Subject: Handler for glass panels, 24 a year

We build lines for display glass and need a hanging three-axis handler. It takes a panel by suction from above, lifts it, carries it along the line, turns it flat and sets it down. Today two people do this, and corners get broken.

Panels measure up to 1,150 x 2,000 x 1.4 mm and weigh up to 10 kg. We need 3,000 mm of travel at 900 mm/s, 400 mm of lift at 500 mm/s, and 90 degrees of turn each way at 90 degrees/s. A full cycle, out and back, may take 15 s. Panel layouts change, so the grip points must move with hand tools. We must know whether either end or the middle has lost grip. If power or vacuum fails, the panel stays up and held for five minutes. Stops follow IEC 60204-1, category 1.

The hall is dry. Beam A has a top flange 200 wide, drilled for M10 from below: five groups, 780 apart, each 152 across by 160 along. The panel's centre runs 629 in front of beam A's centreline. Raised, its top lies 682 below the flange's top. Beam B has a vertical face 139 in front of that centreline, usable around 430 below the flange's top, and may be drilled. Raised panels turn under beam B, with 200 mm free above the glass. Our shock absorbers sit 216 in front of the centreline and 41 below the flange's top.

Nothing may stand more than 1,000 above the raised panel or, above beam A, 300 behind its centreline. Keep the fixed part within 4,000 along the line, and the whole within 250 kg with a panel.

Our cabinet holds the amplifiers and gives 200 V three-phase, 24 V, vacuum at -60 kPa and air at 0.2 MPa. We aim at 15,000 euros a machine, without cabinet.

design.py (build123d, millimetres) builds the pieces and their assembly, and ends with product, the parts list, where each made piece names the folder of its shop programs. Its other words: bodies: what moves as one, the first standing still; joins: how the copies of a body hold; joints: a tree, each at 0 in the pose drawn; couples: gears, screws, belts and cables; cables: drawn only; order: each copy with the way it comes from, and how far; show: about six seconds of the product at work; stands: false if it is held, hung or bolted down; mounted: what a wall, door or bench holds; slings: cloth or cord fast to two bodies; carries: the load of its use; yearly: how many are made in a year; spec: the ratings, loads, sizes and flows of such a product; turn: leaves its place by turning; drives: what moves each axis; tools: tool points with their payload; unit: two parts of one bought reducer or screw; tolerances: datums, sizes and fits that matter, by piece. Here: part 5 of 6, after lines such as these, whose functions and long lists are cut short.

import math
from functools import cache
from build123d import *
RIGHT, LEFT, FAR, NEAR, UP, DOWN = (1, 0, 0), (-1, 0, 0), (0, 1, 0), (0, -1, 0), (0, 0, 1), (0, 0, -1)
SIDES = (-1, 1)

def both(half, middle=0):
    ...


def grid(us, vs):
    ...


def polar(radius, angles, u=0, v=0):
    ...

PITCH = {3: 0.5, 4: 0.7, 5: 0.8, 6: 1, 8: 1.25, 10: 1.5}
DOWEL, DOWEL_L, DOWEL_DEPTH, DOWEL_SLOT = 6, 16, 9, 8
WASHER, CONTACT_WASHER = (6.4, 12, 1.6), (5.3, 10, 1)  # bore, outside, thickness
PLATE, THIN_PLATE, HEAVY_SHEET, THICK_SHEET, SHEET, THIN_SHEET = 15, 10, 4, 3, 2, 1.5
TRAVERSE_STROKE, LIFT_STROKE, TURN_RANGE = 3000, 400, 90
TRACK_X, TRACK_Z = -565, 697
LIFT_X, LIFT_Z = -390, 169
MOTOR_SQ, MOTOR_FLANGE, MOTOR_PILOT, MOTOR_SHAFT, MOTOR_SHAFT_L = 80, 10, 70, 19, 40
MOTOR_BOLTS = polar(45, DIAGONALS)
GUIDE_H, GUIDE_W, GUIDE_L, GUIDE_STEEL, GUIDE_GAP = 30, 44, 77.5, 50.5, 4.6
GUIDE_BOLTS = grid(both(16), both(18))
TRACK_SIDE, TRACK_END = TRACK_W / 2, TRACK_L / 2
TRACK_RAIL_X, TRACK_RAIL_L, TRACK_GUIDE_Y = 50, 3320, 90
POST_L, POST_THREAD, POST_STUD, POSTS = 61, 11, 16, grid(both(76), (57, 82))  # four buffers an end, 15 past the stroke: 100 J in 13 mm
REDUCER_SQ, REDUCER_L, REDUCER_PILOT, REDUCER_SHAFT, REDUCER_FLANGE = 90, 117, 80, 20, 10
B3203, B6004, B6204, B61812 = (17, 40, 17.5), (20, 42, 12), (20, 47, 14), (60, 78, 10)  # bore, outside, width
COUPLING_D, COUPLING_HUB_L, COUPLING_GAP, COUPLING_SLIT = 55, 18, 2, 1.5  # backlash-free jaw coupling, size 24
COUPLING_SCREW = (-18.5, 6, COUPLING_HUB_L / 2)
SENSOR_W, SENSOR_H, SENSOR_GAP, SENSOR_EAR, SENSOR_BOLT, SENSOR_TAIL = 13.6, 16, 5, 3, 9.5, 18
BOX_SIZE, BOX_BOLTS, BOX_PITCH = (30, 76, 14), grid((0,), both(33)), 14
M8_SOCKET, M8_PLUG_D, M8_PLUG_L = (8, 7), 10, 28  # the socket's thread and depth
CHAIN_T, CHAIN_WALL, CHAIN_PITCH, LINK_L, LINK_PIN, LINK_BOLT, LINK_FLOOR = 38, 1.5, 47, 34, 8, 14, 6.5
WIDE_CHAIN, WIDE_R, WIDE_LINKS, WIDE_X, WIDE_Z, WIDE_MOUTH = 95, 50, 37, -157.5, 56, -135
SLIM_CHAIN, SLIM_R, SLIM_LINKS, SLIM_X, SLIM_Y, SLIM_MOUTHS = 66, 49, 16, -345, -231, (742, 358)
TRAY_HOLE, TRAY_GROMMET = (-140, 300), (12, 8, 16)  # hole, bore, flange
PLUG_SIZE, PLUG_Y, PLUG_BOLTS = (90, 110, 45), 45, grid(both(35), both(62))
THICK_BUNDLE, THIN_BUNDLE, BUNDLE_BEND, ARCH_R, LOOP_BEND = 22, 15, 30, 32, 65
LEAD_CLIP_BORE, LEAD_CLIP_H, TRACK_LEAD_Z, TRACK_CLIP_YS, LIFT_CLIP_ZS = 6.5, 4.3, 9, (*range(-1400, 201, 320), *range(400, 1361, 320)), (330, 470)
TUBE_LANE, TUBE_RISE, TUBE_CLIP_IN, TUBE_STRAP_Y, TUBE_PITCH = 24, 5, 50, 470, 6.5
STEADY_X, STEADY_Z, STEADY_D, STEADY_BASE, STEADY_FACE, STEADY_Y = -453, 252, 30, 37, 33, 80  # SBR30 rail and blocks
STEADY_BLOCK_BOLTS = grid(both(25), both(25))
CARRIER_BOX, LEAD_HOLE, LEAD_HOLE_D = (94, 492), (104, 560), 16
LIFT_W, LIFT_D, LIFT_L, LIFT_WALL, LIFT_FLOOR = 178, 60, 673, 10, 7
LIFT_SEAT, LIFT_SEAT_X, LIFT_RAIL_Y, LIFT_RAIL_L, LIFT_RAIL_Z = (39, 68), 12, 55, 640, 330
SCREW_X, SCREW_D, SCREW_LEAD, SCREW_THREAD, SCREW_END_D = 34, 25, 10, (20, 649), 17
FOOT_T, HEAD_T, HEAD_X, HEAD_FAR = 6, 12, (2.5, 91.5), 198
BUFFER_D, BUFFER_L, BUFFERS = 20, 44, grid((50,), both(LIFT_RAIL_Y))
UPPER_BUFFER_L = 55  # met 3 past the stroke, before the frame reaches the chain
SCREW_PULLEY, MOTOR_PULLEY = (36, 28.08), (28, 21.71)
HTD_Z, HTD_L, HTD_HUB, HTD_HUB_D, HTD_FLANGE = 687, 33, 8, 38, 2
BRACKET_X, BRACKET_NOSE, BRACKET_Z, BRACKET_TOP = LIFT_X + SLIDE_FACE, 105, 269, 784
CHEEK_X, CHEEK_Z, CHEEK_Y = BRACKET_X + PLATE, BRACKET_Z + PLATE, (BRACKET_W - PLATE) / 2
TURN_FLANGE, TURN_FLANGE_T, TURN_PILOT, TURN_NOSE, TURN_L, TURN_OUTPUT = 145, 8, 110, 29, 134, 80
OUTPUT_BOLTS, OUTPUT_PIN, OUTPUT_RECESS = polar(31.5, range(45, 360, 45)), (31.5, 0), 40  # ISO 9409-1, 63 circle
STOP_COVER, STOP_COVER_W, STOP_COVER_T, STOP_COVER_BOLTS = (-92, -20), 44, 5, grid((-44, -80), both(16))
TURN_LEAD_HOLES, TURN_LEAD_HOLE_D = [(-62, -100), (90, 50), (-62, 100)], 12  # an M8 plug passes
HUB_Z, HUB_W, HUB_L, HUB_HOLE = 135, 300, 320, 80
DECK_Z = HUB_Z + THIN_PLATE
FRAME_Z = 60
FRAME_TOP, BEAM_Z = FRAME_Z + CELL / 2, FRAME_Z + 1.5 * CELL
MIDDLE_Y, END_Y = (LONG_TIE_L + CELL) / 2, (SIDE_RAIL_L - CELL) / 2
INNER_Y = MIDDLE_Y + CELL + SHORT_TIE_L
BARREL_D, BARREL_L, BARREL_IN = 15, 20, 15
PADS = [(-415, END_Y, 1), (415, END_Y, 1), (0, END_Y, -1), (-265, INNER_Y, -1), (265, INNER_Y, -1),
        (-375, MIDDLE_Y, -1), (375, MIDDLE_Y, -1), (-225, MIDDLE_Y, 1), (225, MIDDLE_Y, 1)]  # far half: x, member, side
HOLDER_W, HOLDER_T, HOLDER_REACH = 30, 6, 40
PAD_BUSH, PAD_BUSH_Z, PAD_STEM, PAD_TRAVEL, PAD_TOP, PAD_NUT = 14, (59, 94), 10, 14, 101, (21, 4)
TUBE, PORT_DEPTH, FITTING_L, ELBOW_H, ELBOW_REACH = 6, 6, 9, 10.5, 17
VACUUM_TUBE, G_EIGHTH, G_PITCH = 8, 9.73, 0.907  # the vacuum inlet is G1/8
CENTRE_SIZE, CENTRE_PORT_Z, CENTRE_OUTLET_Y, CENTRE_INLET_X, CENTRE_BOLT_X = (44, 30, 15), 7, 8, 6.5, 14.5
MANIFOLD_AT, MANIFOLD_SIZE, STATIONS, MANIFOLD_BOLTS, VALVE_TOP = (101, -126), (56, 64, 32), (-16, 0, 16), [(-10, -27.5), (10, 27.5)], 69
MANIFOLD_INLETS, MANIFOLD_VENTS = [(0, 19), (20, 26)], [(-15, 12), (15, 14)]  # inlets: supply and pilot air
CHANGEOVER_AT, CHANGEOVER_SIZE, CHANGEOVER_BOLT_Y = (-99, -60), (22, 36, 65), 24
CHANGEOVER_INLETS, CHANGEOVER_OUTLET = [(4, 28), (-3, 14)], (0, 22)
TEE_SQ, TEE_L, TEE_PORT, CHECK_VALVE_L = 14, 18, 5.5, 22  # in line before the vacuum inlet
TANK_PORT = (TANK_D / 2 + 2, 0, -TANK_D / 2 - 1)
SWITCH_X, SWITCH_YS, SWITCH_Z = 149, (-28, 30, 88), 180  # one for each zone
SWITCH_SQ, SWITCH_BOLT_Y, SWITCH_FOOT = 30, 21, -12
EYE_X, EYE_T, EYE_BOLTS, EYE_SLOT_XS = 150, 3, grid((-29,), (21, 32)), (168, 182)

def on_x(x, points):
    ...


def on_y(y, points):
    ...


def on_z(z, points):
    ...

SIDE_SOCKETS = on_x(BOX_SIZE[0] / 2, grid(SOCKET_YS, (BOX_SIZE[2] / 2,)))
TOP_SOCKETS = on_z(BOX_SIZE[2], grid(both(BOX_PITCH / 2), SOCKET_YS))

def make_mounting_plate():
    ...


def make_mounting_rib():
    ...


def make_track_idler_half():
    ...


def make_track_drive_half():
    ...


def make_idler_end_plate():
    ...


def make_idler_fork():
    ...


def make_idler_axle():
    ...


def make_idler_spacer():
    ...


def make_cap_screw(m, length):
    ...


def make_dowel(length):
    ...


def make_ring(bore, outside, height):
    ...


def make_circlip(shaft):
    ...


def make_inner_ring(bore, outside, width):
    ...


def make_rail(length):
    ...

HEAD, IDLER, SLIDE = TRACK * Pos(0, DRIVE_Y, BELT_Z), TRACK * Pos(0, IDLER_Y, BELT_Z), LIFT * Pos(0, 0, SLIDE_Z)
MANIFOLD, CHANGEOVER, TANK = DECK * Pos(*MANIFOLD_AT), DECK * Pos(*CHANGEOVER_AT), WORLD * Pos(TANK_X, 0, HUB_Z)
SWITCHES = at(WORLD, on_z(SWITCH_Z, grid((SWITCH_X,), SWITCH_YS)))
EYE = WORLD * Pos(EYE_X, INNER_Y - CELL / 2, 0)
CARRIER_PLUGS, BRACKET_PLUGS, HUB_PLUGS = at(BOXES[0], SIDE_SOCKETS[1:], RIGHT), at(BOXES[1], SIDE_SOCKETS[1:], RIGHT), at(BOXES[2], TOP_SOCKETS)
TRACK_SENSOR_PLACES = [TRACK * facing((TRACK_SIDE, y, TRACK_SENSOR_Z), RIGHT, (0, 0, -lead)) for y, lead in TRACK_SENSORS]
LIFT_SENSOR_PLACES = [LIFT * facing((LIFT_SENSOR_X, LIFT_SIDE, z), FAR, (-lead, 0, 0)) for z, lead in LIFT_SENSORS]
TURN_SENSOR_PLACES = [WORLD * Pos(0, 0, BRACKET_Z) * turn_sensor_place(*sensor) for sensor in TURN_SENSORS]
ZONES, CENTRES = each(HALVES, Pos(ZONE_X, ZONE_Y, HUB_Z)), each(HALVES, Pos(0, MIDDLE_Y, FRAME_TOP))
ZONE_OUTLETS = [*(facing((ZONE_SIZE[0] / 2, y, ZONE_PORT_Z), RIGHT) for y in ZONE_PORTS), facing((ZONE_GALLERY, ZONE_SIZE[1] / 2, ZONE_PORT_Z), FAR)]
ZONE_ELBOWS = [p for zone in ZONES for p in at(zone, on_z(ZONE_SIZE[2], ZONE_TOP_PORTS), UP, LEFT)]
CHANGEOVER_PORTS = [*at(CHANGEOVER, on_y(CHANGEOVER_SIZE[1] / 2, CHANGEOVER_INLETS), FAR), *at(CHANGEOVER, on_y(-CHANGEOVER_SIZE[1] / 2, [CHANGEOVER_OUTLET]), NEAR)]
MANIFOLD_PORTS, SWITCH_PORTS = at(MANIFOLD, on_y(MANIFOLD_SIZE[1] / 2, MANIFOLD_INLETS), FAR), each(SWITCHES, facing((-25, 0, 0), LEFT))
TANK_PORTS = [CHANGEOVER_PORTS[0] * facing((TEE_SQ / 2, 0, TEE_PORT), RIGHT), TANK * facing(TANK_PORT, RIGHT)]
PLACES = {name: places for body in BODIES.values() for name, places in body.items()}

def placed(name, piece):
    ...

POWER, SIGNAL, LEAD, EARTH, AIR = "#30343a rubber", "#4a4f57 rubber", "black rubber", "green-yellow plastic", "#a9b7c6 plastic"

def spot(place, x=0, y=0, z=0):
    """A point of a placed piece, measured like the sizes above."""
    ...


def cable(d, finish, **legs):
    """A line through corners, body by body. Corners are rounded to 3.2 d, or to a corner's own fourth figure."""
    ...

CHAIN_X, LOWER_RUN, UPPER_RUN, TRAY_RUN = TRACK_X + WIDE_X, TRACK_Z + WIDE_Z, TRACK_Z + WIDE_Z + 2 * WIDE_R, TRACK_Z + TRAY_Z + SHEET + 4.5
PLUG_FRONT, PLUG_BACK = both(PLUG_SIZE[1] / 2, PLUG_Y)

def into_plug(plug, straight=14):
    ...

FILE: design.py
def traverse_sensor_lead(k):
    """In clips along the body's side, under it between two mounting plates, and up through the tray to the base connector."""
    (x, y, z), out = spot(TRACK_SENSOR_PLACES[k], 0, SENSOR_TAIL, 3), spot(TRACK_SENSOR_PLACES[k], 0, SENSOR_TAIL + 12, 3)[1]
    wall, run, way = TRACK_X + TRACK_SIDE + LEAD_CLIP_H, TRACK_Z + TRACK_LEAD_Z + (-1.6, 1.6, 0)[k], math.copysign(1, -y)
    (lane, cross), = polar(1.8, (90 + 120 * (k + 1),), TRACK_X + TRAY_HOLE[0], TRAY_HOLE[1])
    back = [(wall, out, TRACK_Z + 2), (wall, y + way * 50, TRACK_Z + 2)] if (out - y) * way < 0 else []
    return cable(3, LEAD, track=[(x, y, z), (x, out, z), *back, (wall, y + way * 75, run), (wall, cross - way * 40, run), (wall, cross, TRACK_Z - 7),
                                 (lane, cross, TRACK_Z - 7), (lane, cross, LOWER_RUN + 4 * k), (lane, PLUG_BACK, LOWER_RUN + 4 * k)])


def lift_sensor_lead(k):
    """Along the carrier's back, clear of the flag, and through it to the junction box."""
    (x, y, z), out = spot(LIFT_SENSOR_PLACES[k], 0, SENSOR_TAIL, 3), spot(LIFT_SENSOR_PLACES[k], 0, SENSOR_TAIL + 12, 3)[2]
    lane, front, behind, hole = LEAD_HOLE[0] + (3.2, -3.2, 0)[k], LIFT_X + LEAD_CLIP_H, LIFT_X - PLATE - BOX_SIZE[2] / 2, LEAD_HOLE[1]
    return cable(3, LEAD, carrier=[(x, y, z), (x, y, out), (front, lane, out + (0, -15, 15)[k]), (front, lane, hole), (behind, lane, hole), into_plug(CARRIER_PLUGS[k - 1])[1]])


def turn_sensor_lead(k):
    start, (x, y), low, high = spot(TURN_SENSOR_PLACES[k], 0, SENSOR_TAIL, 2), TURN_LEAD_HOLES[k], BRACKET_Z - 7, CHEEK_Z + STOP_COVER_T + 5
    onward = [(60, 92, high), (-100, 92, high)] if k == 1 else [(-110, y, high)] if k else []
    return cable(3, LEAD, bracket=[start, (x, y, low), (x, y, high), *onward, *into_plug(BRACKET_PLUGS[k], 30)])


def pad_tube(half, pad):
    """From its block along the frame, beside its cross member, and up into the pad's elbow."""
    x, member, side = pad
    s, low, top = math.copysign(1, x), FRAME_Z + TUBE_RISE, PAD_TOP + ELBOW_H
    lane = member - side * TUBE_LANE
    if member == MIDDLE_Y:
        y, z = member - side * CENTRE_OUTLET_Y, FRAME_TOP + CENTRE_PORT_Z
        way = [(s * (CENTRE_SIZE[0] / 2 + 4), y, z), (s * 38, y, z), (s * 58, lane, z - 3), (s * 80, lane, low), (x, lane, low), (x, lane, top)]
    else:
        k = [265, 415, 0, -415, -265].index(x)
        (px, py, pz), run, z = spot(ZONES[0] * ZONE_OUTLETS[k], z=4), TUBE_PITCH * (2 - k), FRAME_TOP + CENTRE_SIZE[2] + 4
        way = [(px, py, pz), (run, py, pz)] if k < 4 else [(px, py, pz), (px, py + 26, pz), (run - 25, py + 26, pz)]
        flat = FRAME_TOP + TUBE / 2
        way += [(run, MIDDLE_Y, z), (run, MIDDLE_Y + 30, z), (run, TUBE_STRAP_Y - 50, flat), (run, member - 130, flat)]
        way += [(s * 24, lane - 50, flat), (s * 24, lane, flat + 3), (s * 75, lane, low), (x, lane, low), (x, lane, top)] if x else [(0, member - 2 * HOLDER_REACH, top)]
    reach = ELBOW_REACH - 8 if x else 8 - ELBOW_REACH
    way.append((x, member + side * (HOLDER_REACH - reach), top))
    return cable(TUBE, AIR, gripper=[(half * u, half * v, w) for u, v, w in way])


def hub_tubes():
    """Tubes that stay on the gripper."""
    outlet, inlet, pilot, tee, tank = (spot(port, z=4) for port in (CHANGEOVER_PORTS[2], *MANIFOLD_PORTS, *TANK_PORTS))
    near, middle, far = (spot(MANIFOLD, -6, y, VALVE_TOP - 4) for y in STATIONS)
    far_zone, far_sense, near_zone, near_sense, branch = (spot(elbow, ELBOW_REACH - 8, 0, ELBOW_H) for elbow in (*ZONE_ELBOWS, CHANGEOVER_PORTS[1]))
    near_switch, middle_switch, far_switch = ([spot(port, z=32), spot(port, z=4)] for port in SWITCH_PORTS)
    x, face, port, under = CENTRE_INLET_X, MIDDLE_Y - CENTRE_SIZE[1] / 2 - 4, FRAME_TOP + CENTRE_PORT_Z, FRAME_TOP - 5
    deck, arch, level = DECK_Z + 4, DECK_Z + VALVE_TOP + 19, far_zone[2]
    tubes = [
        [outlet, (outlet[0], -128, outlet[2]), (-20, -128, deck), (-20, -44, deck), (66, -44, deck), (inlet[0], -48, inlet[2]), inlet],
        [branch, (-65, *branch[1:]), (0, -37, branch[2]), (75, -37, branch[2]), (pilot[0], -45, pilot[2]), pilot],
        [tee, (-25, *tee[1:]), (-20, 0, HUB_Z), (-20, *tank[1:]), tank],
        [near, (*near[:2], arch), (158, near_zone[1], arch), (158, *near_zone[1:]), near_zone],
        [far, (*far[:2], arch), (80, -65, arch), (80, -65, deck + 22), (80, 138, deck), (-100, 138, deck), (-158, 138, level), (-158, *far_zone[1:]), far_zone],
        [middle, (*middle[:2], arch + 4), (55, -172, arch + 4), (55, -172, port + 20), (x, -230, port), (x, -face, port)],
        [(-x, -face, port), (-x, -250, port), (-x, -150, under), (-x, 150, under), (-x, 250, port), (-x, face, port)],
        # Each zone's switch reads its block, at the far end of the zone's tube
        [near_sense, (166, *near_sense[1:]), (166, -74, level), (130, -74, SWITCH_Z + 2), (92, -74, SWITCH_Z + 2), *near_switch],
        [(x, face, port), (x, 230, port), (55, 172, port + 20), (55, 172, SWITCH_Z), (78, 110, SWITCH_Z), (78, SWITCH_YS[1], SWITCH_Z), middle_switch[1]],
        [far_sense, (-166, *far_sense[1:]), (-166, 130, level), (-100, 130, deck), (-60, 130, deck), (92, 130, level), *far_switch],
    ]
    return [cable(TUBE, AIR, gripper=way) for way in tubes]


def hub_leads():
    """The two coils of a zone valve share one plug."""
    eye, coil, high = spot(EYE, EYE_T + 5, EYE_BOLTS[0][0] + 2, 36), DECK_Z + MANIFOLD_SIZE[2] + 24, into_plug(HUB_PLUGS[0])[0][2]
    *valve_plugs, changeover_plug = HUB_PLUGS[:4]
    *switch_plugs, eye_plug = HUB_PLUGS[4:]
    leads = [
        [spot(CHANGEOVER, 0, -20, 50), spot(CHANGEOVER, 0, -36, 50), spot(CHANGEOVER, 24, -36, 50), (-75, 27, high), *into_plug(changeover_plug)],
        [eye, (*eye[:2], 120), (123, 560, 120), (123, 260, 120), (140, 200, DECK_Z + 4), (108, 145, high), (108, 45, high), *into_plug(eye_plug)],
    ]
    for station, plug in zip(STATIONS, valve_plugs):
        y, lane = MANIFOLD_AT[1] + station, station / 4
        leads.append([(MANIFOLD_AT[0] + 59, y, coil), (175 - lane, y, coil), (175 - lane, -75 - lane, high + 8), *into_plug(plug, 22)])
        leads.append([(MANIFOLD_AT[0] - 59, y, coil), (24 + lane, y, coil), (24 + lane, spot(plug)[1], high), *into_plug(plug)])
    leads += [[spot(switch, -19, -10, 10), spot(switch, -52, -10, 14), *into_plug(plug)] for switch, plug in zip(SWITCHES, switch_plugs)]
    return [cable(3, LEAD, gripper=way) for way in leads]


# ================================================================ Product
PLATE_ALLOY, PROFILE_ALLOY, SHEET_ALLOY = "aluminium 6061-T6", "aluminium 6063-T6", "aluminium 5052-H32"
GREY, MODULE, BRONZE, COPPER, DARK = "#9a9e9f anodised", "#82859a anodised", "#7b6b5e anodised", "#a4744e anodised", "#2a2a2c anodised"
SLATE, OLIVE, ORANGE, CHAIN = "#82859a paint", "#96964a paint", "#b06a32 plastic", "#7f8296 plastic"
SERVO = "AC servo motor 750 W, 200 V, 2.4 N m, 8.4 N m peak, 3000 rpm, 80 flange, 22-bit absolute encoder"
BRAKED_SERVO = SERVO + ", spring brake 24 V 2.4 N m"
TRAVERSE_GEAR = "planetary reducer, frame 90, 10:1, keyed shaft 20"
TURN_GEAR = "planetary reducer, frame 110, 100:1, flange output on taper roller bearings"
BALL_SCREW = "ball screw and nut 25 x 10, thread 629 long, 29 kN, grease hole in the nut's body"
TRAVERSE_GUIDE = f"profile rail and carriage 20, standard, {TRACK_RAIL_L} long, 17.8 kN"
LIFT_GUIDE = f"profile rail and carriage 20, standard, {LIFT_RAIL_L} long, 17.8 kN"
STEADY_GUIDE = f"supported round shaft SBR30, {TRACK_RAIL_L} long, with open linear ball bushings SBR30UU"
SOCKET_BEARING = "ball bearing 61812-2RS, 60 x 78 x 10, 11.9 kN"
IDLER_BEARING = "double-row angular contact ball bearing 3203-2RS, 17 x 40 x 17.5, 14.3 kN"
THRUST_PAIR = "angular contact ball bearing pair 7004 DF, 20 x 42 x 24"
BUFFER = "polyurethane buffer 20 x 44, stud M6"
SLOT_SENSOR = "slot photo sensor, 5 mm gap, 24 V DC"
RING_TERMINAL = "crimp ring terminal M5, blue, 1.5-2.5 mm2"
PAD_PLUNGER = "spring plunger for suction cup, inner spring, M14x1, stroke 14"


def made(material, finish):
    return {"material": material, "finish": finish}


def unit(name, material, finish, grams, threads=(), **more):
    return {"bought": name, "material": material, "finish": finish, "grams": grams, **({"threads": threads} if threads else {}), **more}


def thread(male, start, way, d, length, pitch=None):
    return {"male": male, "d": d, "pitch": pitch or PITCH[d], "from": list(start), "to": list(Vector(start) + Vector(way) * length)}


def sockets(points, way, m, depth):
    return [thread(False, p, way, m, depth) for p in points]


def stud(m, length):
    return [thread(True, (0, 0, 0), DOWN, m, length)]


def circlip(size, grams):
    return unit("shaft circlip DIN 471 " + size, "spring steel", "blackened spring steel", grams, flexible=True)


def hammer_nut(m):
    return unit(f"hammer nut for profile 30, slot 8, M{m}, steel", "mild steel", "zinc steel", 3.2, sockets([(0, 0, 1.6)], DOWN, m, 5.8))


def nipple(m, grams):
    return unit(f"grease nipple M{m}, DIN 71412 A, straight", "zinc steel", "blackened steel", grams, stud(m, 5.5))


def clip_band(d):
    return unit(f"P-clip {d} mm, band 12 wide, rubber-lined steel, M5", "zinc steel", "zinc steel", round(2.5 + 0.26 * d, 1), flexible=True)


def clip_liner(d):
    return unit(clip_band(d)["bought"], "rubber", "black rubber", round(0.105 * d, 1), flexible=True)


def end_link(width):
    inserts = [thread(False, (-LINK_L / 2, s * CHAIN_T / 2, z), (0, -s, 0), 4, LINK_FLOOR) for s in SIDES for z in both(LINK_BOLT)]
    return unit(f"end link with threaded inserts for cable drag chain 25 x {width}", "PA6", CHAIN, width, inserts)


def lift_pulley(teeth, bore):
    return unit(f"timing pulley HTD 5M, {teeth} teeth, 20 mm belt, bore {bore}, keyway", "aluminium", "aluminium", 125, sockets([(0, bore / 2, HTD_HUB / 2)], FAR, 5, (HTD_HUB_D - bore) / 2))


GUIDE_THREADS = sockets(on_z(GUIDE_H, GUIDE_BOLTS), DOWN, 5, 6.5)
COUPLING_THREAD = sockets([(COUPLING_SCREW[0], -COUPLING_SLIT / 2, COUPLING_SCREW[2])], NEAR, 6, 16)
SIDE_BOX, TOP_BOX = (unit(f"passive sensor junction box with {len(ports)} keyed M8 sockets and a moulded-on multicore, 24 V 2 A", "PBT", "black plastic", 45,
                          [thread(False, p, way, *M8_SOCKET, 1) for p in ports]) for ports, way in ((SIDE_SOCKETS, LEFT), (TOP_SOCKETS, DOWN)))
M8_PLUG = unit("moulded M8 plug, 4 pins, 24 V 2 A", "PBT", "black plastic", 5, [thread(True, (0, 0, 0), DOWN, M8_SOCKET[0], M8_SOCKET[1] - 2, 1)])
BARREL_NUT = unit("barrel nut of a bolt connector for profile 30, 15 x 20, M6", "mild steel", "zinc steel", 24, sockets([(-BARREL_D / 2, 0, 0)], RIGHT, 6, BARREL_D))
BEAM_CAP = unit("end cap for profile 30 x 60", "PA6", "black plastic", 8)
LEAD_CLIP = unit("self-adhesive lead clip, 6.5 bore", "PA6", "grey plastic", 0.3)
STRAP = unit("hook-and-loop strap, 10 wide", "fabric", "grey plastic", 1, flexible=True)
EARTH_WASHER = unit("serrated contact washer M5, bites through anodising", "spring steel", "zinc steel", 0.4)
CHANGEOVER_THREADS = [thread(False, on_y(CHANGEOVER_SIZE[1] / 2, CHANGEOVER_INLETS)[0], NEAR, G_EIGHTH, PORT_DEPTH + 2, G_PITCH),
                      *sockets(on_y(CHANGEOVER_SIZE[1] / 2, CHANGEOVER_INLETS[1:]), NEAR, 5, PORT_DEPTH),
                      *sockets(on_y(-CHANGEOVER_SIZE[1] / 2, [CHANGEOVER_OUTLET]), FAR, 5, PORT_DEPTH)]
G_STUD = [thread(True, (0, 0, 0), DOWN, G_EIGHTH, PORT_DEPTH, G_PITCH)]
TEE_THREADS, CHECK_VALVE_THREADS = (G_STUD + [thread(False, (0, 0, z), DOWN, G_EIGHTH, PORT_DEPTH + 2, G_PITCH)] for z in (TEE_L, CHECK_VALVE_L))
FITTING = unit("compact push-in fitting M5, 6 mm tube, straight", "brass", "nickel", 4, stud(5, 3.2))
ELBOW = unit("compact push-in elbow M5, 6 mm tube", "PBT", "black plastic", 5, stud(5, 3.2))


def copies(*names):
    return [f"{name}-{k + 1}" for name in names for k in range(len(PLACES[name]))]


def put(way, travel, *names):
    """One step; a piece's name stands for all its copies."""
    return {"put": [copy for name in names for copy in (copies(name) if name in PLACES else [name])], "from": list(way), "travel": travel}


def driven(*names, travel=50, axis=UP):
    """Steps for screws and fittings, each from the side that its head looks to."""
    steps = {}
    for name in names:
        for copy, place in zip(copies(name), PLACES[name]):
            way = tuple(round(v, 4) + 0.0 for v in (place * Pos(*axis)).position - place.position)
            steps.setdefault((name, way), []).append(copy)
    return [put(way, travel, *group) for (_, way), group in steps.items()]


def aside(name, way, travel, *steps):
    return [{"group": name, "steps": list(steps)}, put(way, travel, "@" + name)]


def earthed(link, way):
    return [put(way, 20, f"{link} earth washer"), put(way, 20, f"{link} earth ring", f"{link} earth sleeve"), put(way, 20, f"{link} earth screw")]


def pairs(first, second, join):
    return [[a, b, join] for a, b in zip(copies(first), copies(second))]


def passage(inlet, outlet):
    return {"of": "air", "bar": 1, "in": list((inlet * Pos(0, 0, -4)).position), "out": list((outlet * Pos(0, 0, -4)).position), "bore": 3.5}


def close_bores(datum, points):
    return {"general": "ISO 2768-mK", "datums": [list(datum), list(points[0])], "features": [{"at": list(p), "size": "H7", "position": 0.04, "ra": 1.6} for p in points]}


def close_faces(base, seats, shoulders):
    return {"general": "ISO 2768-mK", "datums": [list(base), list(shoulders[0])], "features": [{"at": list(p), "place": 0.02} for p in (*seats, *shoulders[1:])]}


def hinge(name, on, place, axis):
    return {"name": name, "type": "hinge", "on": on, "moves": name, "at": list(place.position), "axis": list(axis)}


MEMBER_NAMES = {MIDDLE_Y: "Middle member", INNER_Y: "Inner member", END_Y: "End member"}
CLIPPED_MEMBERS = [f"{MEMBER_NAMES[y]}-{half}" for half in (1, 2) for x, y, _ in PADS if x]
TOUCH_DOWN = [{"move": {"lift": -LIFT_STROKE}, "seconds": 1.2}, {"move": {"lift": 0}, "seconds": 1.2}]
STOP_PARTS = ("Post stud, thread lock", "Stop post", "Traverse buffer")
TRACK_ORDER = [
    put(UP, 40, "Mounting plate"), put(DOWN, 40, "Mounting rib"), *driven("Mounting rib screw"),
    *driven("Splice dowel"), put(UP, 120, "Track idler half"), put(UP, 120, "Track drive half"),
    # The rails are pushed against their shoulders and screwed down before the halves are tightened on the plates
    put(UP, 120, "Traverse rail"), *driven("Traverse rail screw", "Track screw"), put(FAR, 2000, "Traverse block"),
    *aside("idler unit", UP, 120, put(UP, 40, "Idler fork"),
           *aside("idler wheel", UP, 80, put(UP, 40, "Idler pulley"), put(LEFT, 20, "Idler bearing inner ring-1", "Idler bearing outer ring-1"),
                  put(RIGHT, 20, "Idler bearing inner ring-2", "Idler bearing outer ring-2")),
           put(UP, 60, "Idler spacer"), put(LEFT, 100, "Idler axle"), put(RIGHT, 20, "Idler circlip")),
    *driven("Fork washer", "Fork screw", "Saddle O-ring"),
    *aside("saddle unit", UP, 120, put(UP, 40, "Traverse saddle"), *driven("Saddle plug, thread lock", "Saddle nipple")),
    *driven("Saddle screw"), put(UP, 80, "Belt anchor", "Cover glide"), *driven("Belt anchor screw", "Glide screw"),
    *aside("drive head", FAR, 130, put(UP, 40, "Pulley housing"),
           *aside("pulley unit", LEFT, 130, put(UP, 40, "Pulley shaft"), put(FAR, 20, "Pulley key"), put(RIGHT, 100, "Drive pulley"), put(RIGHT, 40, "Pulley circlip"),
                  put(LEFT, 50, "Socket bearing inner ring", "Socket bearing outer ring")),  # pressed home against the pulley
           put(LEFT, 60, "Reducer adapter"), *driven("Adapter screw"), put(RIGHT, 30, "Locating bearing inner ring", "Locating bearing outer ring"),
           put(RIGHT, 20, "Shaft circlip"), put(RIGHT, 20, "Bearing cap"), *driven("Bearing cap screw"), put(NEAR, 30, "Drive end plate"), *driven("Housing screw"),
           *(put(NEAR, 30, *copies(name)[len(POSTS):]) for name in STOP_PARTS)),
    *driven("Drive end screw"), {"put": copies("Traverse belt"), "in_place": "threaded"}, put(UP, 40, "Belt clamp"), *driven("Belt clamp screw, thread lock"),
    put(FAR, 20, "Inspection lid"), *driven("Lid screw"),
    *aside("idler end", NEAR, 130, put(UP, 40, "Idler end plate"), *(put(FAR, 30, *copies(name)[:len(POSTS)]) for name in STOP_PARTS)),
    # The draw screws tension the belt; the fork's screws are then tightened
    *driven("Idler end screw", "Draw screw"), put(NEAR, 40, "Idler end cap"),
    put(UP, 60, "Track cover"), *driven("Track cover screw"), put(UP, 30, "Traverse table"), *driven("Table screw", "Table dowel"),
    *aside("reducer unit", LEFT, 60, put(UP, 40, "Traverse reducer", "Traverse reducer output", "Traverse reducer input"),
           put(RIGHT, 50, "Coupling hub"), *driven("Coupling screw"), put(RIGHT, 30, "Coupling spider")),
    *({"put": [copy], "path": [[-22, 0, 0], [0, 0, math.copysign(80, (place.position - HEAD.position).Z)]]} for copy, place in zip(copies("Traverse reducer screw"), PLACES["Traverse reducer screw"])),
    put(LEFT, 60, "Traverse motor", "Traverse motor rotor"), *driven("Traverse motor screw", travel=130),
    *driven("Traverse sensor", "Traverse sensor screw"), put(RIGHT, 40, "Traverse flag"), *driven("Traverse flag screw"),
    put(LEFT, 130, "Cable tray"), *driven("Tray screw", "Tray grommet", "Track lead clip"), *earthed("Track", LEFT),
    *aside("shelf", LEFT, 130, put(UP, 40, "Chain shelf"), put(UP, 40, "Shelf end link", "Base connector"), *driven("Shelf link screw")), *driven("Shelf screw"),
    *aside("arm", LEFT, 130, put(UP, 40, "Chain arm"), put(UP, 40, "Arm end link"), *driven("Arm link screw")), *driven("Chain arm screw, thread lock"),
]
LIFT_ORDER = [
    put(UP, 40, "Lift body"), put(RIGHT, 70, "Lift rail"), *driven("Lift rail screw"), put(UP, 240, "Lift block"),
    *aside("screw unit", RIGHT, 80, put(UP, 40, "Ball screw", "Ball nut"), put(UP, 240, "Nut housing"), *driven("Nut flange screw"),
           put(UP, 100, "Fixed bearing block"), put(UP, 90, "Thrust pair inner ring", "Thrust pair outer ring"), put(UP, 60, "Bearing lock nut"),
           put(DOWN, 30, "Floating bearing inner ring", "Floating bearing outer ring"), put(DOWN, 20, "Foot circlip"), put(DOWN, 40, "Floating bearing block")),
    *aside("foot", DOWN, 60, put(UP, 40, "Lift foot plate"), *driven("Lower buffer")), *driven("Foot plate screw"),
    *aside("head", UP, 100, put(UP, 40, "Lift motor plate"), *driven("Upper buffer")), *driven("Motor plate screw"),
    *driven("Grease port O-ring", "Nut port O-ring"), put(RIGHT, 80, "Lift slide"), *driven("Slide screw", "Nut housing screw", "Grease nipple", "Ball nut nipple", "Slide dowel"),
    # Each bearing block is tightened with the slide at its end, so that the nut has brought it into line with the rails
    *driven("Bearing block screw, thread lock", "Floating block screw"),
    put(RIGHT, 40, "Lift cover"), *driven("Lift cover top screw", "Lift cover foot screw", "Lift sensor", "Lift sensor screw"),
    put(DOWN, 60, "Lift motor", "Lift motor rotor"), *driven("Lift motor screw", travel=180), *driven("Lift motor washer", "Lift motor nut, thread lock", "Driven pulley key"),
    put(FAR, 30, "Flag spacer"), put(FAR, 30, "Lift flag"), *driven("Lift flag screw"),
    put(UP, 50, "Driven pulley", "Motor pulley"), *driven("Driven pulley set screw, thread lock", "Motor pulley set screw, thread lock", travel=15),
    # The endless belt goes on with the motor's pulley, the motor slid in, and is then drawn tight
    {"put": copies("Lift belt"), "in_place": "wound"}, put(UP, 70, "Belt case"), *driven("Case end screw", "Case front screw"),
    put(NEAR, 40, "Chain guide"), *driven("Chain guide screw, thread lock"),
]
CARRIER_ORDER = [
    put(UP, 40, "Carrier top"), *driven("Carrier dowel"), put(RIGHT, 40, "Carrier back"), *driven("Carrier back screw"), put(NEAR, 40, "Near rib"), put(FAR, 40, "Far rib"),
    *driven("Near rib screw", "Far rib screw"), *driven("Striker block", axis=FAR), *driven("Striker screw"),
    put(LEFT, 40, "Steady pad", "Carrier junction box"), *driven("Steady pad screw", "Carrier box screw", "Carrier lead plug", "Lift lead clip"),
    put(LEFT, 40, "Steady block"), *driven("Steady block screw", "Lift body dowel"), *aside("lift module", RIGHT, 60, *LIFT_ORDER), *driven("Lift body screw"),
]
BRACKET_ORDER = [
    put(UP, 40, "Bracket floor"), put(UP, 40, "Stop pin"), put(UP, 40, "Stop pad"), *driven("Stop cover", "Stop cover screw"),
    put(UP, 60, "Turn reducer", "Turn reducer flange", "Turn reducer input"), *driven("Turn reducer screw"),
    put(UP, 60, "Turn motor", "Turn motor rotor"), *driven("Turn motor screw", travel=130),
    *driven("Turn sensor", "Turn sensor screw", "Bracket junction box", "Bracket box screw", "Bracket lead plug"), *earthed("Bracket", UP),
    put(UP, 300, "Bracket cheek"), *driven("Bracket floor screw", "Bracket floor dowel"), put(LEFT, 40, "Bracket back"), *driven("Bracket back screw"),
]
PEDESTAL_ORDER = [
    put(UP, 40, "Hub plate"), *driven("Pedestal foot dowel", "Hub junction box", "Hub box screw", "Hub lead plug"),
    *aside("far wall", UP, 40, put(UP, 40, "Pedestal side-1"), put(FAR, 30, *copies("Pedestal gusset")[:2]), put(NEAR, 30, *copies("Gusset screw")[:2])),
    *aside("near wall", UP, 40, put(UP, 40, "Pedestal side-2"), put(NEAR, 30, *copies("Pedestal gusset")[2:]), put(FAR, 30, *copies("Gusset screw")[2:])),
    *driven("Pedestal foot screw, thread lock", "Pedestal top dowel"), put(DOWN, 40, "Vacuum reservoir"), *driven("Reservoir screw", "Reservoir fitting"),
    *aside("pedestal head", UP, 40, put(UP, 40, "Pedestal top"), put(RIGHT, 40, "Stop dog"), *driven("Dog screw", "Dog dowel"), put(DOWN, 30, "Turn flag"),
           *driven("Turn flag screw", "Centring ring", "Flange dowel")), *driven("Pedestal top screw, thread lock"),
]
GRIPPER_ORDER = [
    put(UP, 40, "Middle member", "Inner member", "End member", "Hub beam"), put(RIGHT, 1000, "Cross slot nut", "Centre slot nut", "Tube clip"), put(FAR, 40, "Member barrel nut"),
    put(DOWN, 40, "Long tie", "Short tie"), put(RIGHT, 40, "Tie barrel nut"), *driven("Tie screw", travel=60),
    put(UP, 80, "Side profile", "Long beam"), *driven("Member screw", travel=60),
    *(put((0, s, 0), 900, *[copy for name in ("Lengthwise slot nut", "Zone slot nut") for copy, place in zip(copies(name), PLACES[name]) if s * place.position.Y > 0]) for s in SIDES),
    *driven("Side profile cap", "Long beam cap", "Hub beam cap", axis=RIGHT), put(UP, 80, "Corner bracket"),
    *driven("Corner bracket screw, thread lock", "Corner plate", "Corner plate screw, thread lock", "Pad holder", "Holder screw"),
    put(DOWN, 70, "Pad bush", "Pad stem"), *driven("Pad nut", "Pad elbow"), put(DOWN, 20, "Suction cup"),
    *driven("Centre block", "Centre block screw", "Centre fitting", "Zone block", "Zone block screw", "Gallery plug, thread lock", "Zone fitting", "Zone elbow", travel=35),
    *aside("eye", NEAR, 40, put(UP, 40, "Sensor bracket"), put(RIGHT, 30, "Panel sensor"), *driven("Panel sensor screw")), *driven("Sensor bracket screw"),
    *aside("pedestal", UP, 60, *PEDESTAL_ORDER),
    *driven("Hub screw, thread lock", "Valve manifold", "Manifold screw", "Changeover valve", "Changeover screw", "Switch bracket", "Switch bracket screw"),
    put(RIGHT, 40, "Pressure switch"), *aside("vacuum branch", FAR, 25, put(UP, 40, "Vacuum tee"), *driven("Tee fitting")),
    *driven("Pressure switch screw", "Check valve", "Vacuum inlet fitting", "Pilot tee", "Valve fitting", travel=25),
]
ORDER = [
    *TRACK_ORDER,
    {"group": "carrier unit", "steps": CARRIER_ORDER}, {"put": ["@carrier unit"], "path": [[0, 0, 12], [320, 0, 0]]}, *driven("Carrier top screw, thread lock"),
    put(FAR, 1800, "Steady rail"),
    *aside("bracket unit", RIGHT, 60, *BRACKET_ORDER), *driven("Bracket screw"),
    put(NEAR, 130, "Horn spacer"), put(NEAR, 130, "Chain horn"), *driven("Horn screw", travel=80),
    *aside("fixed end", RIGHT, 60, put(UP, 40, "Chain foot"), put(LEFT, 40, "Foot end link"), *driven("Foot link screw")), *driven("Chain foot screw, thread lock"),
    *aside("moving end", NEAR, 140, put(UP, 40, "Chain driver"), put(LEFT, 40, "Driver end link"), *driven("Driver link screw")), *driven("Chain driver screw, thread lock"),
    put(NEAR, 1700, "Traverse cable chain"), put(DOWN, 600, "Lift cable chain"),
    put(UP, 40, "Near clip band", "Near clip liner", "Far clip band", "Far clip liner"), put(RIGHT, 40, "Bracket clip band", "Bracket clip liner"),
    put(DOWN, 40, "Floor clip band", "Floor clip liner"), *driven("Carrier clip screw", "Bracket clip screw", "Floor clip screw"), *earthed("Carrier", UP),
    *aside("suction frame", DOWN, 150, *GRIPPER_ORDER), *driven("Flange screw"),
    put(UP, 40, "Hub clip spacer"), put(UP, 40, "Hub clip band", "Hub clip liner"), *driven("Hub clip screw"),
    {"put": copies("Horn strap", "Tube strap"), "in_place": "tied"}, put(DOWN, 30, "Panel"),
]

PIECES = {
    "Mounting plate": made(PLATE_ALLOY, BRONZE),
    "Mounting rib": made(PLATE_ALLOY, BRONZE),
    "Mounting rib screw": {"bought": "ISO4762 M8x20"},
    "Track idler half": made(PROFILE_ALLOY, MODULE),
    "Track drive half": made(PROFILE_ALLOY, MODULE),
    "Track screw": {"bought": "ISO4762 M8x20"},
    "Splice dowel": {"bought": "ISO2338 6x16"},
    "Traverse rail": unit(TRAVERSE_GUIDE, "bearing steel", "ground steel", 7340),
    "Traverse rail screw": {"bought": "ISO4762 M5x20"},
    "Idler fork": made(PLATE_ALLOY, GREY),
    "Fork washer": {"bought": "ISO7089 M6"},
    "Fork screw": {"bought": "ISO4762 M6x30"},
    "Idler axle": made("steel C45", "blackened steel"),

    "Idler spacer": made("steel C45", "blackened steel"),
    "Idler circlip": circlip("17 x 1, groove 16.2 x 1.1", 0.8),
    "Idler bearing inner ring": unit(IDLER_BEARING, "bearing steel", "ground steel", 30),
    "Idler end plate": made(PLATE_ALLOY, MODULE),
    "Idler end screw": {"bought": "ISO4762 M5x16"},
    "Draw screw": {"bought": "ISO4762 M6x30"},
    "Idler end cap": made(SHEET_ALLOY, MODULE),
    "Drive end plate": made(PLATE_ALLOY, MODULE),
    "Drive end screw": {"bought": "ISO4762 M5x16"},
    "Pulley housing": made(PLATE_ALLOY, MODULE),
    "Housing screw": {"bought": "ISO4762 M6x20"},
    "Reducer adapter": made(PLATE_ALLOY, MODULE),
    "Adapter screw": {"bought": "ISO4762 M6x35"},
    "Socket bearing outer ring": unit(SOCKET_BEARING, "bearing steel", "ground steel", 70),
    "Locating bearing outer ring": {"bought": "BEARING 6204"},
    "Bearing cap": made(PLATE_ALLOY, MODULE),
    "Bearing cap screw": {"bought": "ISO7380 M4x10"},
    "Inspection lid": made(SHEET_ALLOY, MODULE),
    "Lid screw": {"bought": "ISO7380 M3x8"},
    "Traverse reducer": unit(TRAVERSE_GEAR, "steel", MODULE, 2700, sockets(on_z(-REDUCER_L, MOTOR_BOLTS), UP, 6, 12)),
    "Traverse reducer screw": {"bought": "ISO4762 M6x20"},
    "Traverse motor": unit(SERVO, "aluminium", OLIVE, 2000),
    "Traverse motor screw": {"bought": "ISO4762 M6x20"},
    "Traverse belt": unit("timing belt AT10, 50 wide, open length 7220, polyurethane with steel cords", "TPU", "black rubber", 2090, flexible=True),
    "Track cover": made(PROFILE_ALLOY, SLATE),
    "Track cover screw": {"bought": "ISO7380 M4x12"},
    "Traverse sensor": unit(SLOT_SENSOR, "PBT", "black plastic", 6),
    "Traverse sensor screw": {"bought": "ISO4762 M3x8"},
    "Chain shelf": made(SHEET_ALLOY, MODULE),
    "Shelf screw": {"bought": "ISO7380 M4x8"},
    "Cable tray": made(SHEET_ALLOY, MODULE),
    "Tray screw": {"bought": "ISO7380 M4x10"},
    "Tray grommet": unit("rubber grommet for a 12 mm hole, 12 x 8, 2 mm panel", "rubber", "black rubber", 0.95, flexible=True),
    "Track lead clip": LEAD_CLIP,
    "Track earth washer": EARTH_WASHER,
    "Track earth ring": unit(RING_TERMINAL, "copper, tinned", "tin", 0.76),
    "Track earth sleeve": unit(RING_TERMINAL, "pvc", "blue plastic", 0.09),
    "Track earth screw": {"bought": "ISO4762 M5x10"},
    "Base connector": unit("modular heavy-duty connector, surface housing for six modules, power 400 V 20 A, signal and air modules", "aluminium", "grey paint", 480, sockets(on_z(0, PLUG_BOLTS), UP, 4, 6)),
    "Shelf end link": end_link(75),
    "Shelf link screw": {"bought": "ISO7380 M4x8"},
    "Traverse cable chain": unit(f"cable drag chain 25 x 75, R {WIDE_R}, {WIDE_LINKS} links of {CHAIN_PITCH}", "PA6", CHAIN, 1900, flexible=True),
    "Steady rail": unit(STEADY_GUIDE, "steel", OLIVE, 24550),
    "Stop post": made(PLATE_ALLOY, GREY),
    "Post stud, thread lock": {"bought": "ISO4026 M6x16"},
    "Traverse buffer": unit(BUFFER, "TPU", ORANGE, 20, stud(6, FOOT_T)),
    "Idler pulley": unit("toothed idler pulley AT10, 18 teeth, 50 mm belt, seats for two 3203", "aluminium", "aluminium", 160),
    "Idler bearing outer ring": unit(IDLER_BEARING, "bearing steel", "ground steel", 66),
    "Pulley shaft": made("steel C45", "blackened steel"),
    "Drive pulley": unit("timing pulley AT10, 18 teeth, 50 mm belt, bore 25, keyway", "aluminium", "aluminium", 270),
    "Pulley key": unit("parallel key DIN6885 A 8 x 7 x 40, steel C45", "steel C45", "bright steel", 17),
    "Pulley circlip": circlip("25 x 1.2, groove 23.9 x 1.3", 1.9),
    "Shaft circlip": circlip("20 x 1.2, groove 19 x 1.3", 1.3),
    "Socket bearing inner ring": unit(SOCKET_BEARING, "bearing steel", "ground steel", 40),
    "Locating bearing inner ring": {"bought": "BEARING 6204"},
    "Traverse reducer output": unit(TRAVERSE_GEAR, "steel", "bright steel", 850),
    "Coupling hub": unit("clamping hub of a backlash-free jaw coupling, size 24 compact, bore 20, keyway", "aluminium", "aluminium", 115, COUPLING_THREAD),
    "Coupling screw": {"bought": "ISO4762 M6x20"},
    "Coupling spider": unit("polyurethane spider for a jaw coupling, size 24, 98 Shore A, 60 N m, 120 N m peak", "rubber", "red plastic", 19),
    "Traverse motor rotor": unit(SERVO, "steel", "bright steel", 800),
    "Traverse reducer input": unit(TRAVERSE_GEAR, "steel", "bright steel", 230),
    "Traverse block": unit(TRAVERSE_GUIDE, "bearing steel", "ground steel", 300, GUIDE_THREADS),
    "Traverse saddle": made(PLATE_ALLOY, MODULE),
    "Saddle screw": {"bought": "ISO4762 M5x12"},
    "Saddle O-ring": {"bought": "ORING 4x2"},
    "Saddle plug, thread lock": {"bought": "ISO4026 M5x5"},
    "Saddle nipple": nipple(8, 4.8),
    "Belt anchor": made(PLATE_ALLOY, GREY),
    "Belt anchor screw": {"bought": "ISO4762 M5x35"},
    "Belt clamp": made("stainless steel 304", "stainless steel"),
    "Belt clamp screw, thread lock": {"bought": "ISO7380 M5x16"},
    "Cover glide": made("acetal (POM)", "white plastic"),
    "Glide screw": {"bought": "ISO4762 M4x25"},
    "Traverse table": made(PLATE_ALLOY, MODULE),
    "Table screw": {"bought": "ISO4762 M6x20"},
    "Table dowel": {"bought": "ISO2338 6x16"},
    "Traverse flag": made(SHEET_ALLOY, MODULE),
    "Traverse flag screw": {"bought": "ISO7380 M3x8"},
    "Chain arm": made(SHEET_ALLOY, MODULE),
    "Chain arm screw, thread lock": {"bought": "ISO4762 M5x12"},
    "Arm end link": end_link(75),
    "Arm link screw": {"bought": "ISO7380 M4x8"},
    "Carrier top": made(PLATE_ALLOY, GREY),
    "Carrier top screw, thread lock": {"bought": "ISO4762 M8x20"},
    "Carrier back": made(PLATE_ALLOY, GREY),
    "Carrier back screw": {"bought": "ISO4762 M6x20"},
    "Carrier dowel": {"bought": "ISO2338 6x16"},
    "Near rib": made(PLATE_ALLOY, GREY),
    "Far rib": made(PLATE_ALLOY, GREY),
    "Near rib screw": {"bought": "ISO4762 M6x20"},
    "Far rib screw": {"bought": "ISO4762 M6x20"},
    "Striker block": made(PLATE_ALLOY, COPPER),
    "Striker screw": {"bought": "ISO4762 M5x25"},
    "Steady pad": made(PLATE_ALLOY, GREY),
    "Steady pad screw": {"bought": "ISO4762 M8x30"},
    "Steady block": unit(STEADY_GUIDE, "aluminium", OLIVE, 630, sockets(on_x(STEADY_FACE, STEADY_BLOCK_BOLTS), LEFT, 8, 18)),
    "Steady block screw": {"bought": "ISO4762 M8x35"},
    "Carrier junction box": SIDE_BOX,
    "Carrier box screw": {"bought": "ISO4762 M4x16"},
    "Carrier lead plug": M8_PLUG,
    "Near clip band": clip_band(THICK_BUNDLE),
    "Near clip liner": clip_liner(THICK_BUNDLE),
    "Far clip band": clip_band(THIN_BUNDLE),
    "Far clip liner": clip_liner(THIN_BUNDLE),
    "Carrier clip screw": {"bought": "ISO4762 M5x10"},
    "Lift lead clip": LEAD_CLIP,
    "Carrier earth washer": EARTH_WASHER,
    "Carrier earth ring": unit(RING_TERMINAL, "copper, tinned", "tin", 0.76),
    "Carrier earth sleeve": unit(RING_TERMINAL, "pvc", "blue plastic", 0.09),
    "Carrier earth screw": {"bought": "ISO4762 M5x10"},
    "Lift body": made(PROFILE_ALLOY, MODULE),
    "Lift body screw": {"bought": "ISO4762 M8x25"},
    "Lift body dowel": {"bought": "ISO2338 6x12"},
    "Lift rail": unit(LIFT_GUIDE, "bearing steel", "ground steel", 1410),
    "Lift rail screw": {"bought": "ISO4762 M5x20"},
    "Fixed bearing block": made(PLATE_ALLOY, GREY),
    "Thrust pair outer ring": unit(THRUST_PAIR, "bearing steel", "ground steel", 90),
    "Floating bearing block": made(PLATE_ALLOY, GREY),
    "Floating bearing outer ring": {"bought": "BEARING 6004"},
    "Lift foot plate": made(PLATE_ALLOY, MODULE),
    "Foot plate screw": {"bought": "ISO10642 M4x16"},
    "Floating block screw": {"bought": "ISO7380 M5x12"},
    "Lower buffer": unit(BUFFER, "TPU", ORANGE, 20, stud(6, FOOT_T)),
    "Upper buffer": unit(f"polyurethane buffer {BUFFER_D} x {UPPER_BUFFER_L}, stud M6", "TPU", ORANGE, 24, stud(6, FOOT_T)),
    "Lift motor plate": made(PLATE_ALLOY, MODULE),
    "Motor plate screw": {"bought": "ISO4762 M4x20"},
    "Bearing block screw, thread lock": {"bought": "ISO4762 M6x16"},
    "Lift cover": made(PROFILE_ALLOY, MODULE),
    "Lift cover top screw": {"bought": "ISO4762 M4x16"},
    "Lift cover foot screw": {"bought": "ISO10642 M4x16"},
    "Lift motor": unit(BRAKED_SERVO, "aluminium", OLIVE, 2950),
    "Lift motor screw": {"bought": "ISO4762 M6x30"},
    "Lift motor washer": {"bought": "ISO7089 M6"},
    "Lift motor nut, thread lock": {"bought": "ISO4032 M6"},
    "Lift belt": unit("timing belt HTD 5M, 20 wide, endless, 460 long, 92 teeth", "rubber", "black rubber", 32, flexible=True),
    "Belt case": made(SHEET_ALLOY, MODULE),
    "Case end screw": {"bought": "ISO7380 M3x8"},
    "Case front screw": {"bought": "ISO7380 M3x8"},
    "Lift sensor": unit(SLOT_SENSOR, "PBT", "black plastic", 6),
    "Lift sensor screw": {"bought": "ISO4762 M3x8"},
    "Chain guide": made(SHEET_ALLOY, MODULE),
    "Chain guide screw, thread lock": {"bought": "ISO7380 M4x10"},
    "Horn spacer": made(PLATE_ALLOY, MODULE),
    "Chain horn": made(PLATE_ALLOY, MODULE),
    "Horn screw": {"bought": "ISO4762 M6x70"},
    "Horn strap": STRAP,
    "Chain foot": made(SHEET_ALLOY, GREY),
    "Chain foot screw, thread lock": {"bought": "ISO7380 M4x12"},
    "Foot end link": end_link(50),
    "Foot link screw": {"bought": "ISO7380 M4x10"},
    "Lift cable chain": unit(f"cable drag chain 25 x 50, R {SLIM_R}, {SLIM_LINKS} links of {CHAIN_PITCH}", "PA6", CHAIN, 700, flexible=True),
    "Ball screw": unit(BALL_SCREW, "bearing steel", "bright steel", 2500, [thread(True, (0, 0, HTD_Z), DOWN, B6004[0], HTD_Z - LIFT_L + 1, 1)]),
    "Thrust pair inner ring": unit(THRUST_PAIR, "bearing steel", "ground steel", 45),
    "Floating bearing inner ring": {"bought": "BEARING 6004"},
    "Foot circlip": circlip("20 x 1.2, groove 19 x 1.3", 1.3),
    "Bearing lock nut": unit("self-locking bearing lock nut M20x1", "steel", "blackened steel", 25, [thread(False, (0, 0, 0), UP, B6004[0], 10, 1)]),
    "Driven pulley": lift_pulley(SCREW_PULLEY[0], SCREW_END_D),
    "Driven pulley key": unit("parallel key DIN6885 A 5 x 5 x 25, steel C45", "steel C45", "bright steel", 5),
    "Driven pulley set screw, thread lock": {"bought": "ISO4026 M5x8"},
    "Lift motor rotor": unit(BRAKED_SERVO, "steel", "bright steel", 850),
    "Motor pulley": lift_pulley(MOTOR_PULLEY[0], MOTOR_SHAFT),
    "Motor pulley set screw, thread lock": {"bought": "ISO4026 M5x8"},
    "Lift block": unit(LIFT_GUIDE, "bearing steel", "ground steel", 300, GUIDE_THREADS),
    "Ball nut": unit(BALL_SCREW, "bearing steel", "grey steel", 572),
    "Nut housing": made(PLATE_ALLOY, GREY),
    "Nut flange screw": {"bought": "ISO4762 M6x20"},
    "Lift slide": made(PLATE_ALLOY, MODULE),
    "Slide screw": {"bought": "ISO4762 M5x30"},
    "Nut housing screw": {"bought": "ISO4762 M6x20"},
    "Grease nipple": nipple(6, 3.1),
    "Grease port O-ring": {"bought": "ORING 4x2"},
    "Ball nut nipple": nipple(6, 3.1),
    "Nut port O-ring": {"bought": "ORING 4x2"},
    "Flag spacer": made(PLATE_ALLOY, MODULE),
    "Lift flag": made(SHEET_ALLOY, MODULE),
    "Lift flag screw": {"bought": "ISO4762 M3x20"},
    "Slide dowel": {"bought": "ISO2338 6x16"},
    "Bracket back": made(PLATE_ALLOY, GREY),
    "Bracket screw": {"bought": "ISO4762 M8x30"},
    "Bracket floor": made(PLATE_ALLOY, GREY),
    "Bracket cheek": made(PLATE_ALLOY, GREY),
    "Bracket back screw": {"bought": "ISO4762 M6x20"},
    "Bracket floor screw": {"bought": "ISO4762 M6x20"},
    "Bracket floor dowel": {"bought": "ISO2338 6x16"},
    "Chain driver": made(SHEET_ALLOY, MODULE),
    "Chain driver screw, thread lock": {"bought": "ISO7380 M5x12"},
    "Driver end link": end_link(50),
    "Driver link screw": {"bought": "ISO7380 M4x10"},
    "Bracket clip band": clip_band(THICK_BUNDLE),
    "Bracket clip liner": clip_liner(THICK_BUNDLE),
    "Bracket clip screw": {"bought": "ISO4762 M5x10"},
    "Bracket earth washer": EARTH_WASHER,
    "Bracket earth ring": unit(RING_TERMINAL, "copper, tinned", "tin", 0.76),
    "Bracket earth sleeve": unit(RING_TERMINAL, "pvc", "blue plastic", 0.09),
    "Bracket earth screw": {"bought": "ISO4762 M5x10"},
    "Turn reducer": unit(TURN_GEAR, "steel", "grey steel", 3900, sockets(on_z(-TURN_L, MOTOR_BOLTS), UP, 6, 12)),
    "Turn reducer screw": {"bought": "ISO4762 M5x25"},
    "Turn motor": unit(SERVO, "aluminium", OLIVE, 2000),
    "Turn motor screw": {"bought": "ISO4762 M6x20"},
    "Turn sensor": unit(SLOT_SENSOR + ", L form", "PBT", "black plastic", 6),
    "Turn sensor screw": {"bought": "ISO4762 M3x8"},
    "Stop pin": made("steel C45", "#b06a32 paint"),
    "Stop pad": unit("polyurethane rubber spring block 55 x 16 x 11, 95 Shore A", "rubber", ORANGE, 11),
    "Stop cover": made("stainless steel 304", "stainless steel"),
    "Stop cover screw": {"bought": "ISO7380 M4x12"},
    "Bracket junction box": SIDE_BOX,
    "Bracket box screw": {"bought": "ISO4762 M4x16"},
    "Bracket lead plug": M8_PLUG,
    "Floor clip band": clip_band(THIN_BUNDLE),
    "Floor clip liner": clip_liner(THIN_BUNDLE),
    "Floor clip screw": {"bought": "ISO4762 M5x10"},
    "Turn motor rotor": unit(SERVO, "steel", "bright steel", 800),
    "Turn reducer input": unit(TURN_GEAR, "steel", "bright steel", 230),
    "Turn reducer flange": unit(TURN_GEAR, "steel", "bright steel", 1900, sockets(on_z(TURN_NOSE, OUTPUT_BOLTS), DOWN, 6, 12)),
    "Pedestal top": made(PLATE_ALLOY, GREY),
    "Centring ring": made("steel C45", "blackened steel"),
    "Flange dowel": {"bought": "ISO2338 6x12"},
    "Flange screw": {"bought": "ISO4762 M6x20"},
    "Pedestal side": made(PLATE_ALLOY, GREY),
    "Pedestal gusset": made(PLATE_ALLOY, GREY),
    "Gusset screw": {"bought": "ISO4762 M6x20"},
    "Pedestal top screw, thread lock": {"bought": "ISO4762 M6x16"},
    "Pedestal foot screw, thread lock": {"bought": "ISO4762 M6x16"},
    "Pedestal foot dowel": {"bought": "ISO2338 6x12"},
    "Pedestal top dowel": {"bought": "ISO2338 6x12"},
    "Stop dog": made("steel C45", "#7b6b5e paint"),
    "Dog screw": {"bought": "ISO4762 M5x16"},
    "Dog dowel": {"bought": "ISO2338 6x16"},
    "Turn flag": made(SHEET_ALLOY, DARK),
    "Turn flag screw": {"bought": "ISO7380 M3x6"},
    "Hub plate": made(PLATE_ALLOY, GREY),
    "Hub screw, thread lock": {"bought": "ISO4762 M6x10"},
    "Hub beam": made(PROFILE_ALLOY, GREY),
    "Long beam": made(PROFILE_ALLOY, GREY),
    "Side profile": made(PROFILE_ALLOY, GREY),
    "End member": made(PROFILE_ALLOY, GREY),
    "Inner member": made(PROFILE_ALLOY, GREY),
    "Middle member": made(PROFILE_ALLOY, GREY),
    "Long tie": made(PROFILE_ALLOY, GREY),
    "Short tie": made(PROFILE_ALLOY, GREY),
    "Member barrel nut": BARREL_NUT,
    "Member screw": {"bought": "ISO4762 M6x45"},
    "Tie barrel nut": BARREL_NUT,
    "Tie screw": {"bought": "ISO4762 M6x45"},
    "Side profile cap": unit("end cap for profile 30 x 30", "PA6", "black plastic", 4),
    "Long beam cap": BEAM_CAP,
    "Hub beam cap": BEAM_CAP,
    "Corner bracket": unit("die-cast corner bracket for profile 30, slot 8", "aluminium", MODULE, 22),
    "Corner bracket screw, thread lock": {"bought": "ISO7380 M6x10"},
    "Corner plate": made(SHEET_ALLOY, MODULE),
    "Corner plate screw, thread lock": {"bought": "ISO7380 M6x10"},
    "Cross slot nut": hammer_nut(6),
    "Lengthwise slot nut": hammer_nut(6),
    "Tube clip": unit("quarter-turn tube clip for slot 8, 6 mm tube", "PA6", "grey plastic", 2),
    "Tube strap": STRAP,
    "Pad holder": made(PLATE_ALLOY, GREY),
    "Holder screw": {"bought": "ISO4762 M6x12"},
    "Pad bush": unit(PAD_PLUNGER, "brass", MODULE, 30, [thread(True, (0, 0, PAD_BUSH_Z[1]), DOWN, PAD_BUSH, PAD_BUSH_Z[1] - FRAME_TOP, 1)]),
    "Pad nut": unit("hex lock nut M14x1, 21 across flats, 4 high", "brass", "nickel", 7, [thread(False, (0, 0, 0), UP, PAD_BUSH, PAD_NUT[1], 1)]),
    "Zone block": made(PLATE_ALLOY, GREY),
    "Zone block screw": {"bought": "ISO4762 M4x25"},
    "Zone slot nut": hammer_nut(4),
    "Gallery plug, thread lock": {"bought": "ISO4026 M8x8"},
    "Zone elbow": ELBOW,
    "Zone fitting": FITTING,
    "Centre block": made(PLATE_ALLOY, GREY),
    "Centre block screw": {"bought": "ISO4762 M4x16"},
    "Centre slot nut": hammer_nut(4),
    "Centre fitting": FITTING,
    "Valve manifold": unit("solenoid valve manifold, 3 stations, double coil, external pilot, vacuum rated, 24 V DC 0.6 W", "aluminium", MODULE, 520, sockets(on_y(MANIFOLD_SIZE[1] / 2, MANIFOLD_INLETS), NEAR, 5, PORT_DEPTH)),
    "Manifold screw": {"bought": "ISO4762 M4x40"},
    "Changeover valve": unit("direct-acting solenoid valve 3/2, normally open, G1/8 and M5, vacuum rated, 24 V DC 4 W", "aluminium", "#6e6e6e paint", 140, CHANGEOVER_THREADS),
    "Changeover screw": {"bought": "ISO7380 M4x10"},
    "Vacuum tee": unit("pneumatic run tee G1/8, male and female, branch M5", "brass", "nickel", 18, TEE_THREADS + sockets([(TEE_SQ / 2, 0, TEE_PORT)], LEFT, 5, 4.5)),
    "Tee fitting": FITTING,
    "Check valve": unit("non-return valve G1/8, male and female, vacuum rated, opens at 5 kPa", "brass", "nickel", 20, CHECK_VALVE_THREADS),
    "Vacuum inlet fitting": unit("push-in pneumatic fitting G1/8, 8 mm tube, straight, 10 bar", "brass", "nickel", 16.7, G_STUD),
    "Valve fitting": FITTING,
    "Pilot tee": unit("compact push-in run tee M5, 6 mm tube", "PBT", "black plastic", 7, stud(5, 3.2)),
    "Vacuum reservoir": unit("air reservoir 0.25 l, vacuum rated, port M5", "aluminium", "aluminium", 130, sockets([TANK_PORT], LEFT, 5, PORT_DEPTH)),
    "Reservoir screw": {"bought": "ISO7380 M4x12"},
    "Reservoir fitting": FITTING,
    "Switch bracket": made(SHEET_ALLOY, DARK),
    "Switch bracket screw": {"bought": "ISO7380 M4x10"},
    "Pressure switch": unit("digital pressure switch, -100 to 100 kPa, 24 V DC", "PBT", "grey plastic", 40, sockets([(-25, 0, 0)], RIGHT, 5, PORT_DEPTH) + sockets(on_x(0, grid(both(SWITCH_BOLT_Y), (0,))), RIGHT, 3, 6)),
    "Pressure switch screw": {"bought": "ISO7380 M3x6"},
    "Hub junction box": TOP_BOX,
    "Hub box screw": {"bought": "ISO4762 M4x16"},
    "Hub lead plug": M8_PLUG,
    "Hub clip spacer": unit("aluminium round spacer M5 x 20, plain, outside 10", "aluminium", "plain aluminium", 3),
    "Hub clip band": clip_band(THIN_BUNDLE),
    "Hub clip liner": clip_liner(THIN_BUNDLE),
    "Hub clip screw": {"bought": "ISO4762 M5x30"},
    "Sensor bracket": made(SHEET_ALLOY, GREY),
    "Sensor bracket screw": {"bought": "ISO7380 M6x10"},
    "Panel sensor": unit("reflective photoelectric sensor, 40 mm range, 24 V DC", "PBT", "black plastic", 10, sockets(on_x(0, EYE_BOLTS), RIGHT, 3, 7)),
    "Panel sensor screw": {"bought": "ISO7380 M3x8"},
    "Pad stem": unit(PAD_PLUNGER, "steel", MODULE, 60, sockets([(0, 0, PAD_TOP)], DOWN, 5, PORT_DEPTH)),
    "Suction cup": unit("bellows suction cup 30 mm, 1.5 folds, non-marking nitrile, 24 N", "rubber NBR", "black rubber", 3, flexible=True),
    "Pad elbow": ELBOW,
    "Panel": unit("glass panel 1150 x 2000 x 1.4", "glass", "#2b3a44 plastic", 8050, prop=True),
}

if __name__ == "__main__":
    assembly = Compound(children=[
        *placed("Mounting plate", make_mounting_plate()),  # Mounting plate
        *placed("Mounting rib", make_mounting_rib()),  # Mounting rib
        *placed("Mounting rib screw", make_cap_screw(8, 20)),  # Mounting rib screw
        *placed("Track idler half", make_track_idler_half()),  # Track idler half
        *placed("Track drive half", make_track_drive_half()),  # Track drive half
        *placed("Track screw", make_cap_screw(8, 20)),  # Track screw
        *placed("Splice dowel", make_dowel(DOWEL_L)),  # Splice dowel
        *placed("Traverse rail", make_rail(TRACK_RAIL_L)),  # Traverse rail
        *placed("Traverse rail screw", make_cap_screw(5, 20)),  # Traverse rail screw
        *placed("Idler fork", make_idler_fork()),  # Idler fork
        *placed("Fork washer", make_ring(*WASHER)),  # Fork washer
        *placed("Fork screw", make_cap_screw(6, 30)),  # Fork screw
        *placed("Idler axle", make_idler_axle()),  # Idler axle
        *placed("Idler spacer", make_idler_spacer()),  # Idler spacer
        *placed("Idler circlip", make_circlip(17)),  # Idler circlip
        *placed("Idler bearing inner ring", make_inner_ring(*B3203)),  # Idler bearing inner ring
        *placed("Idler end plate", make_idler_end_plate()),  # Idler end plate
        *placed("Idler end screw", make_cap_screw(5, 16)),  # Idler end screw
        *placed("Draw screw", make_cap_screw(6, 30)),  # Draw screw
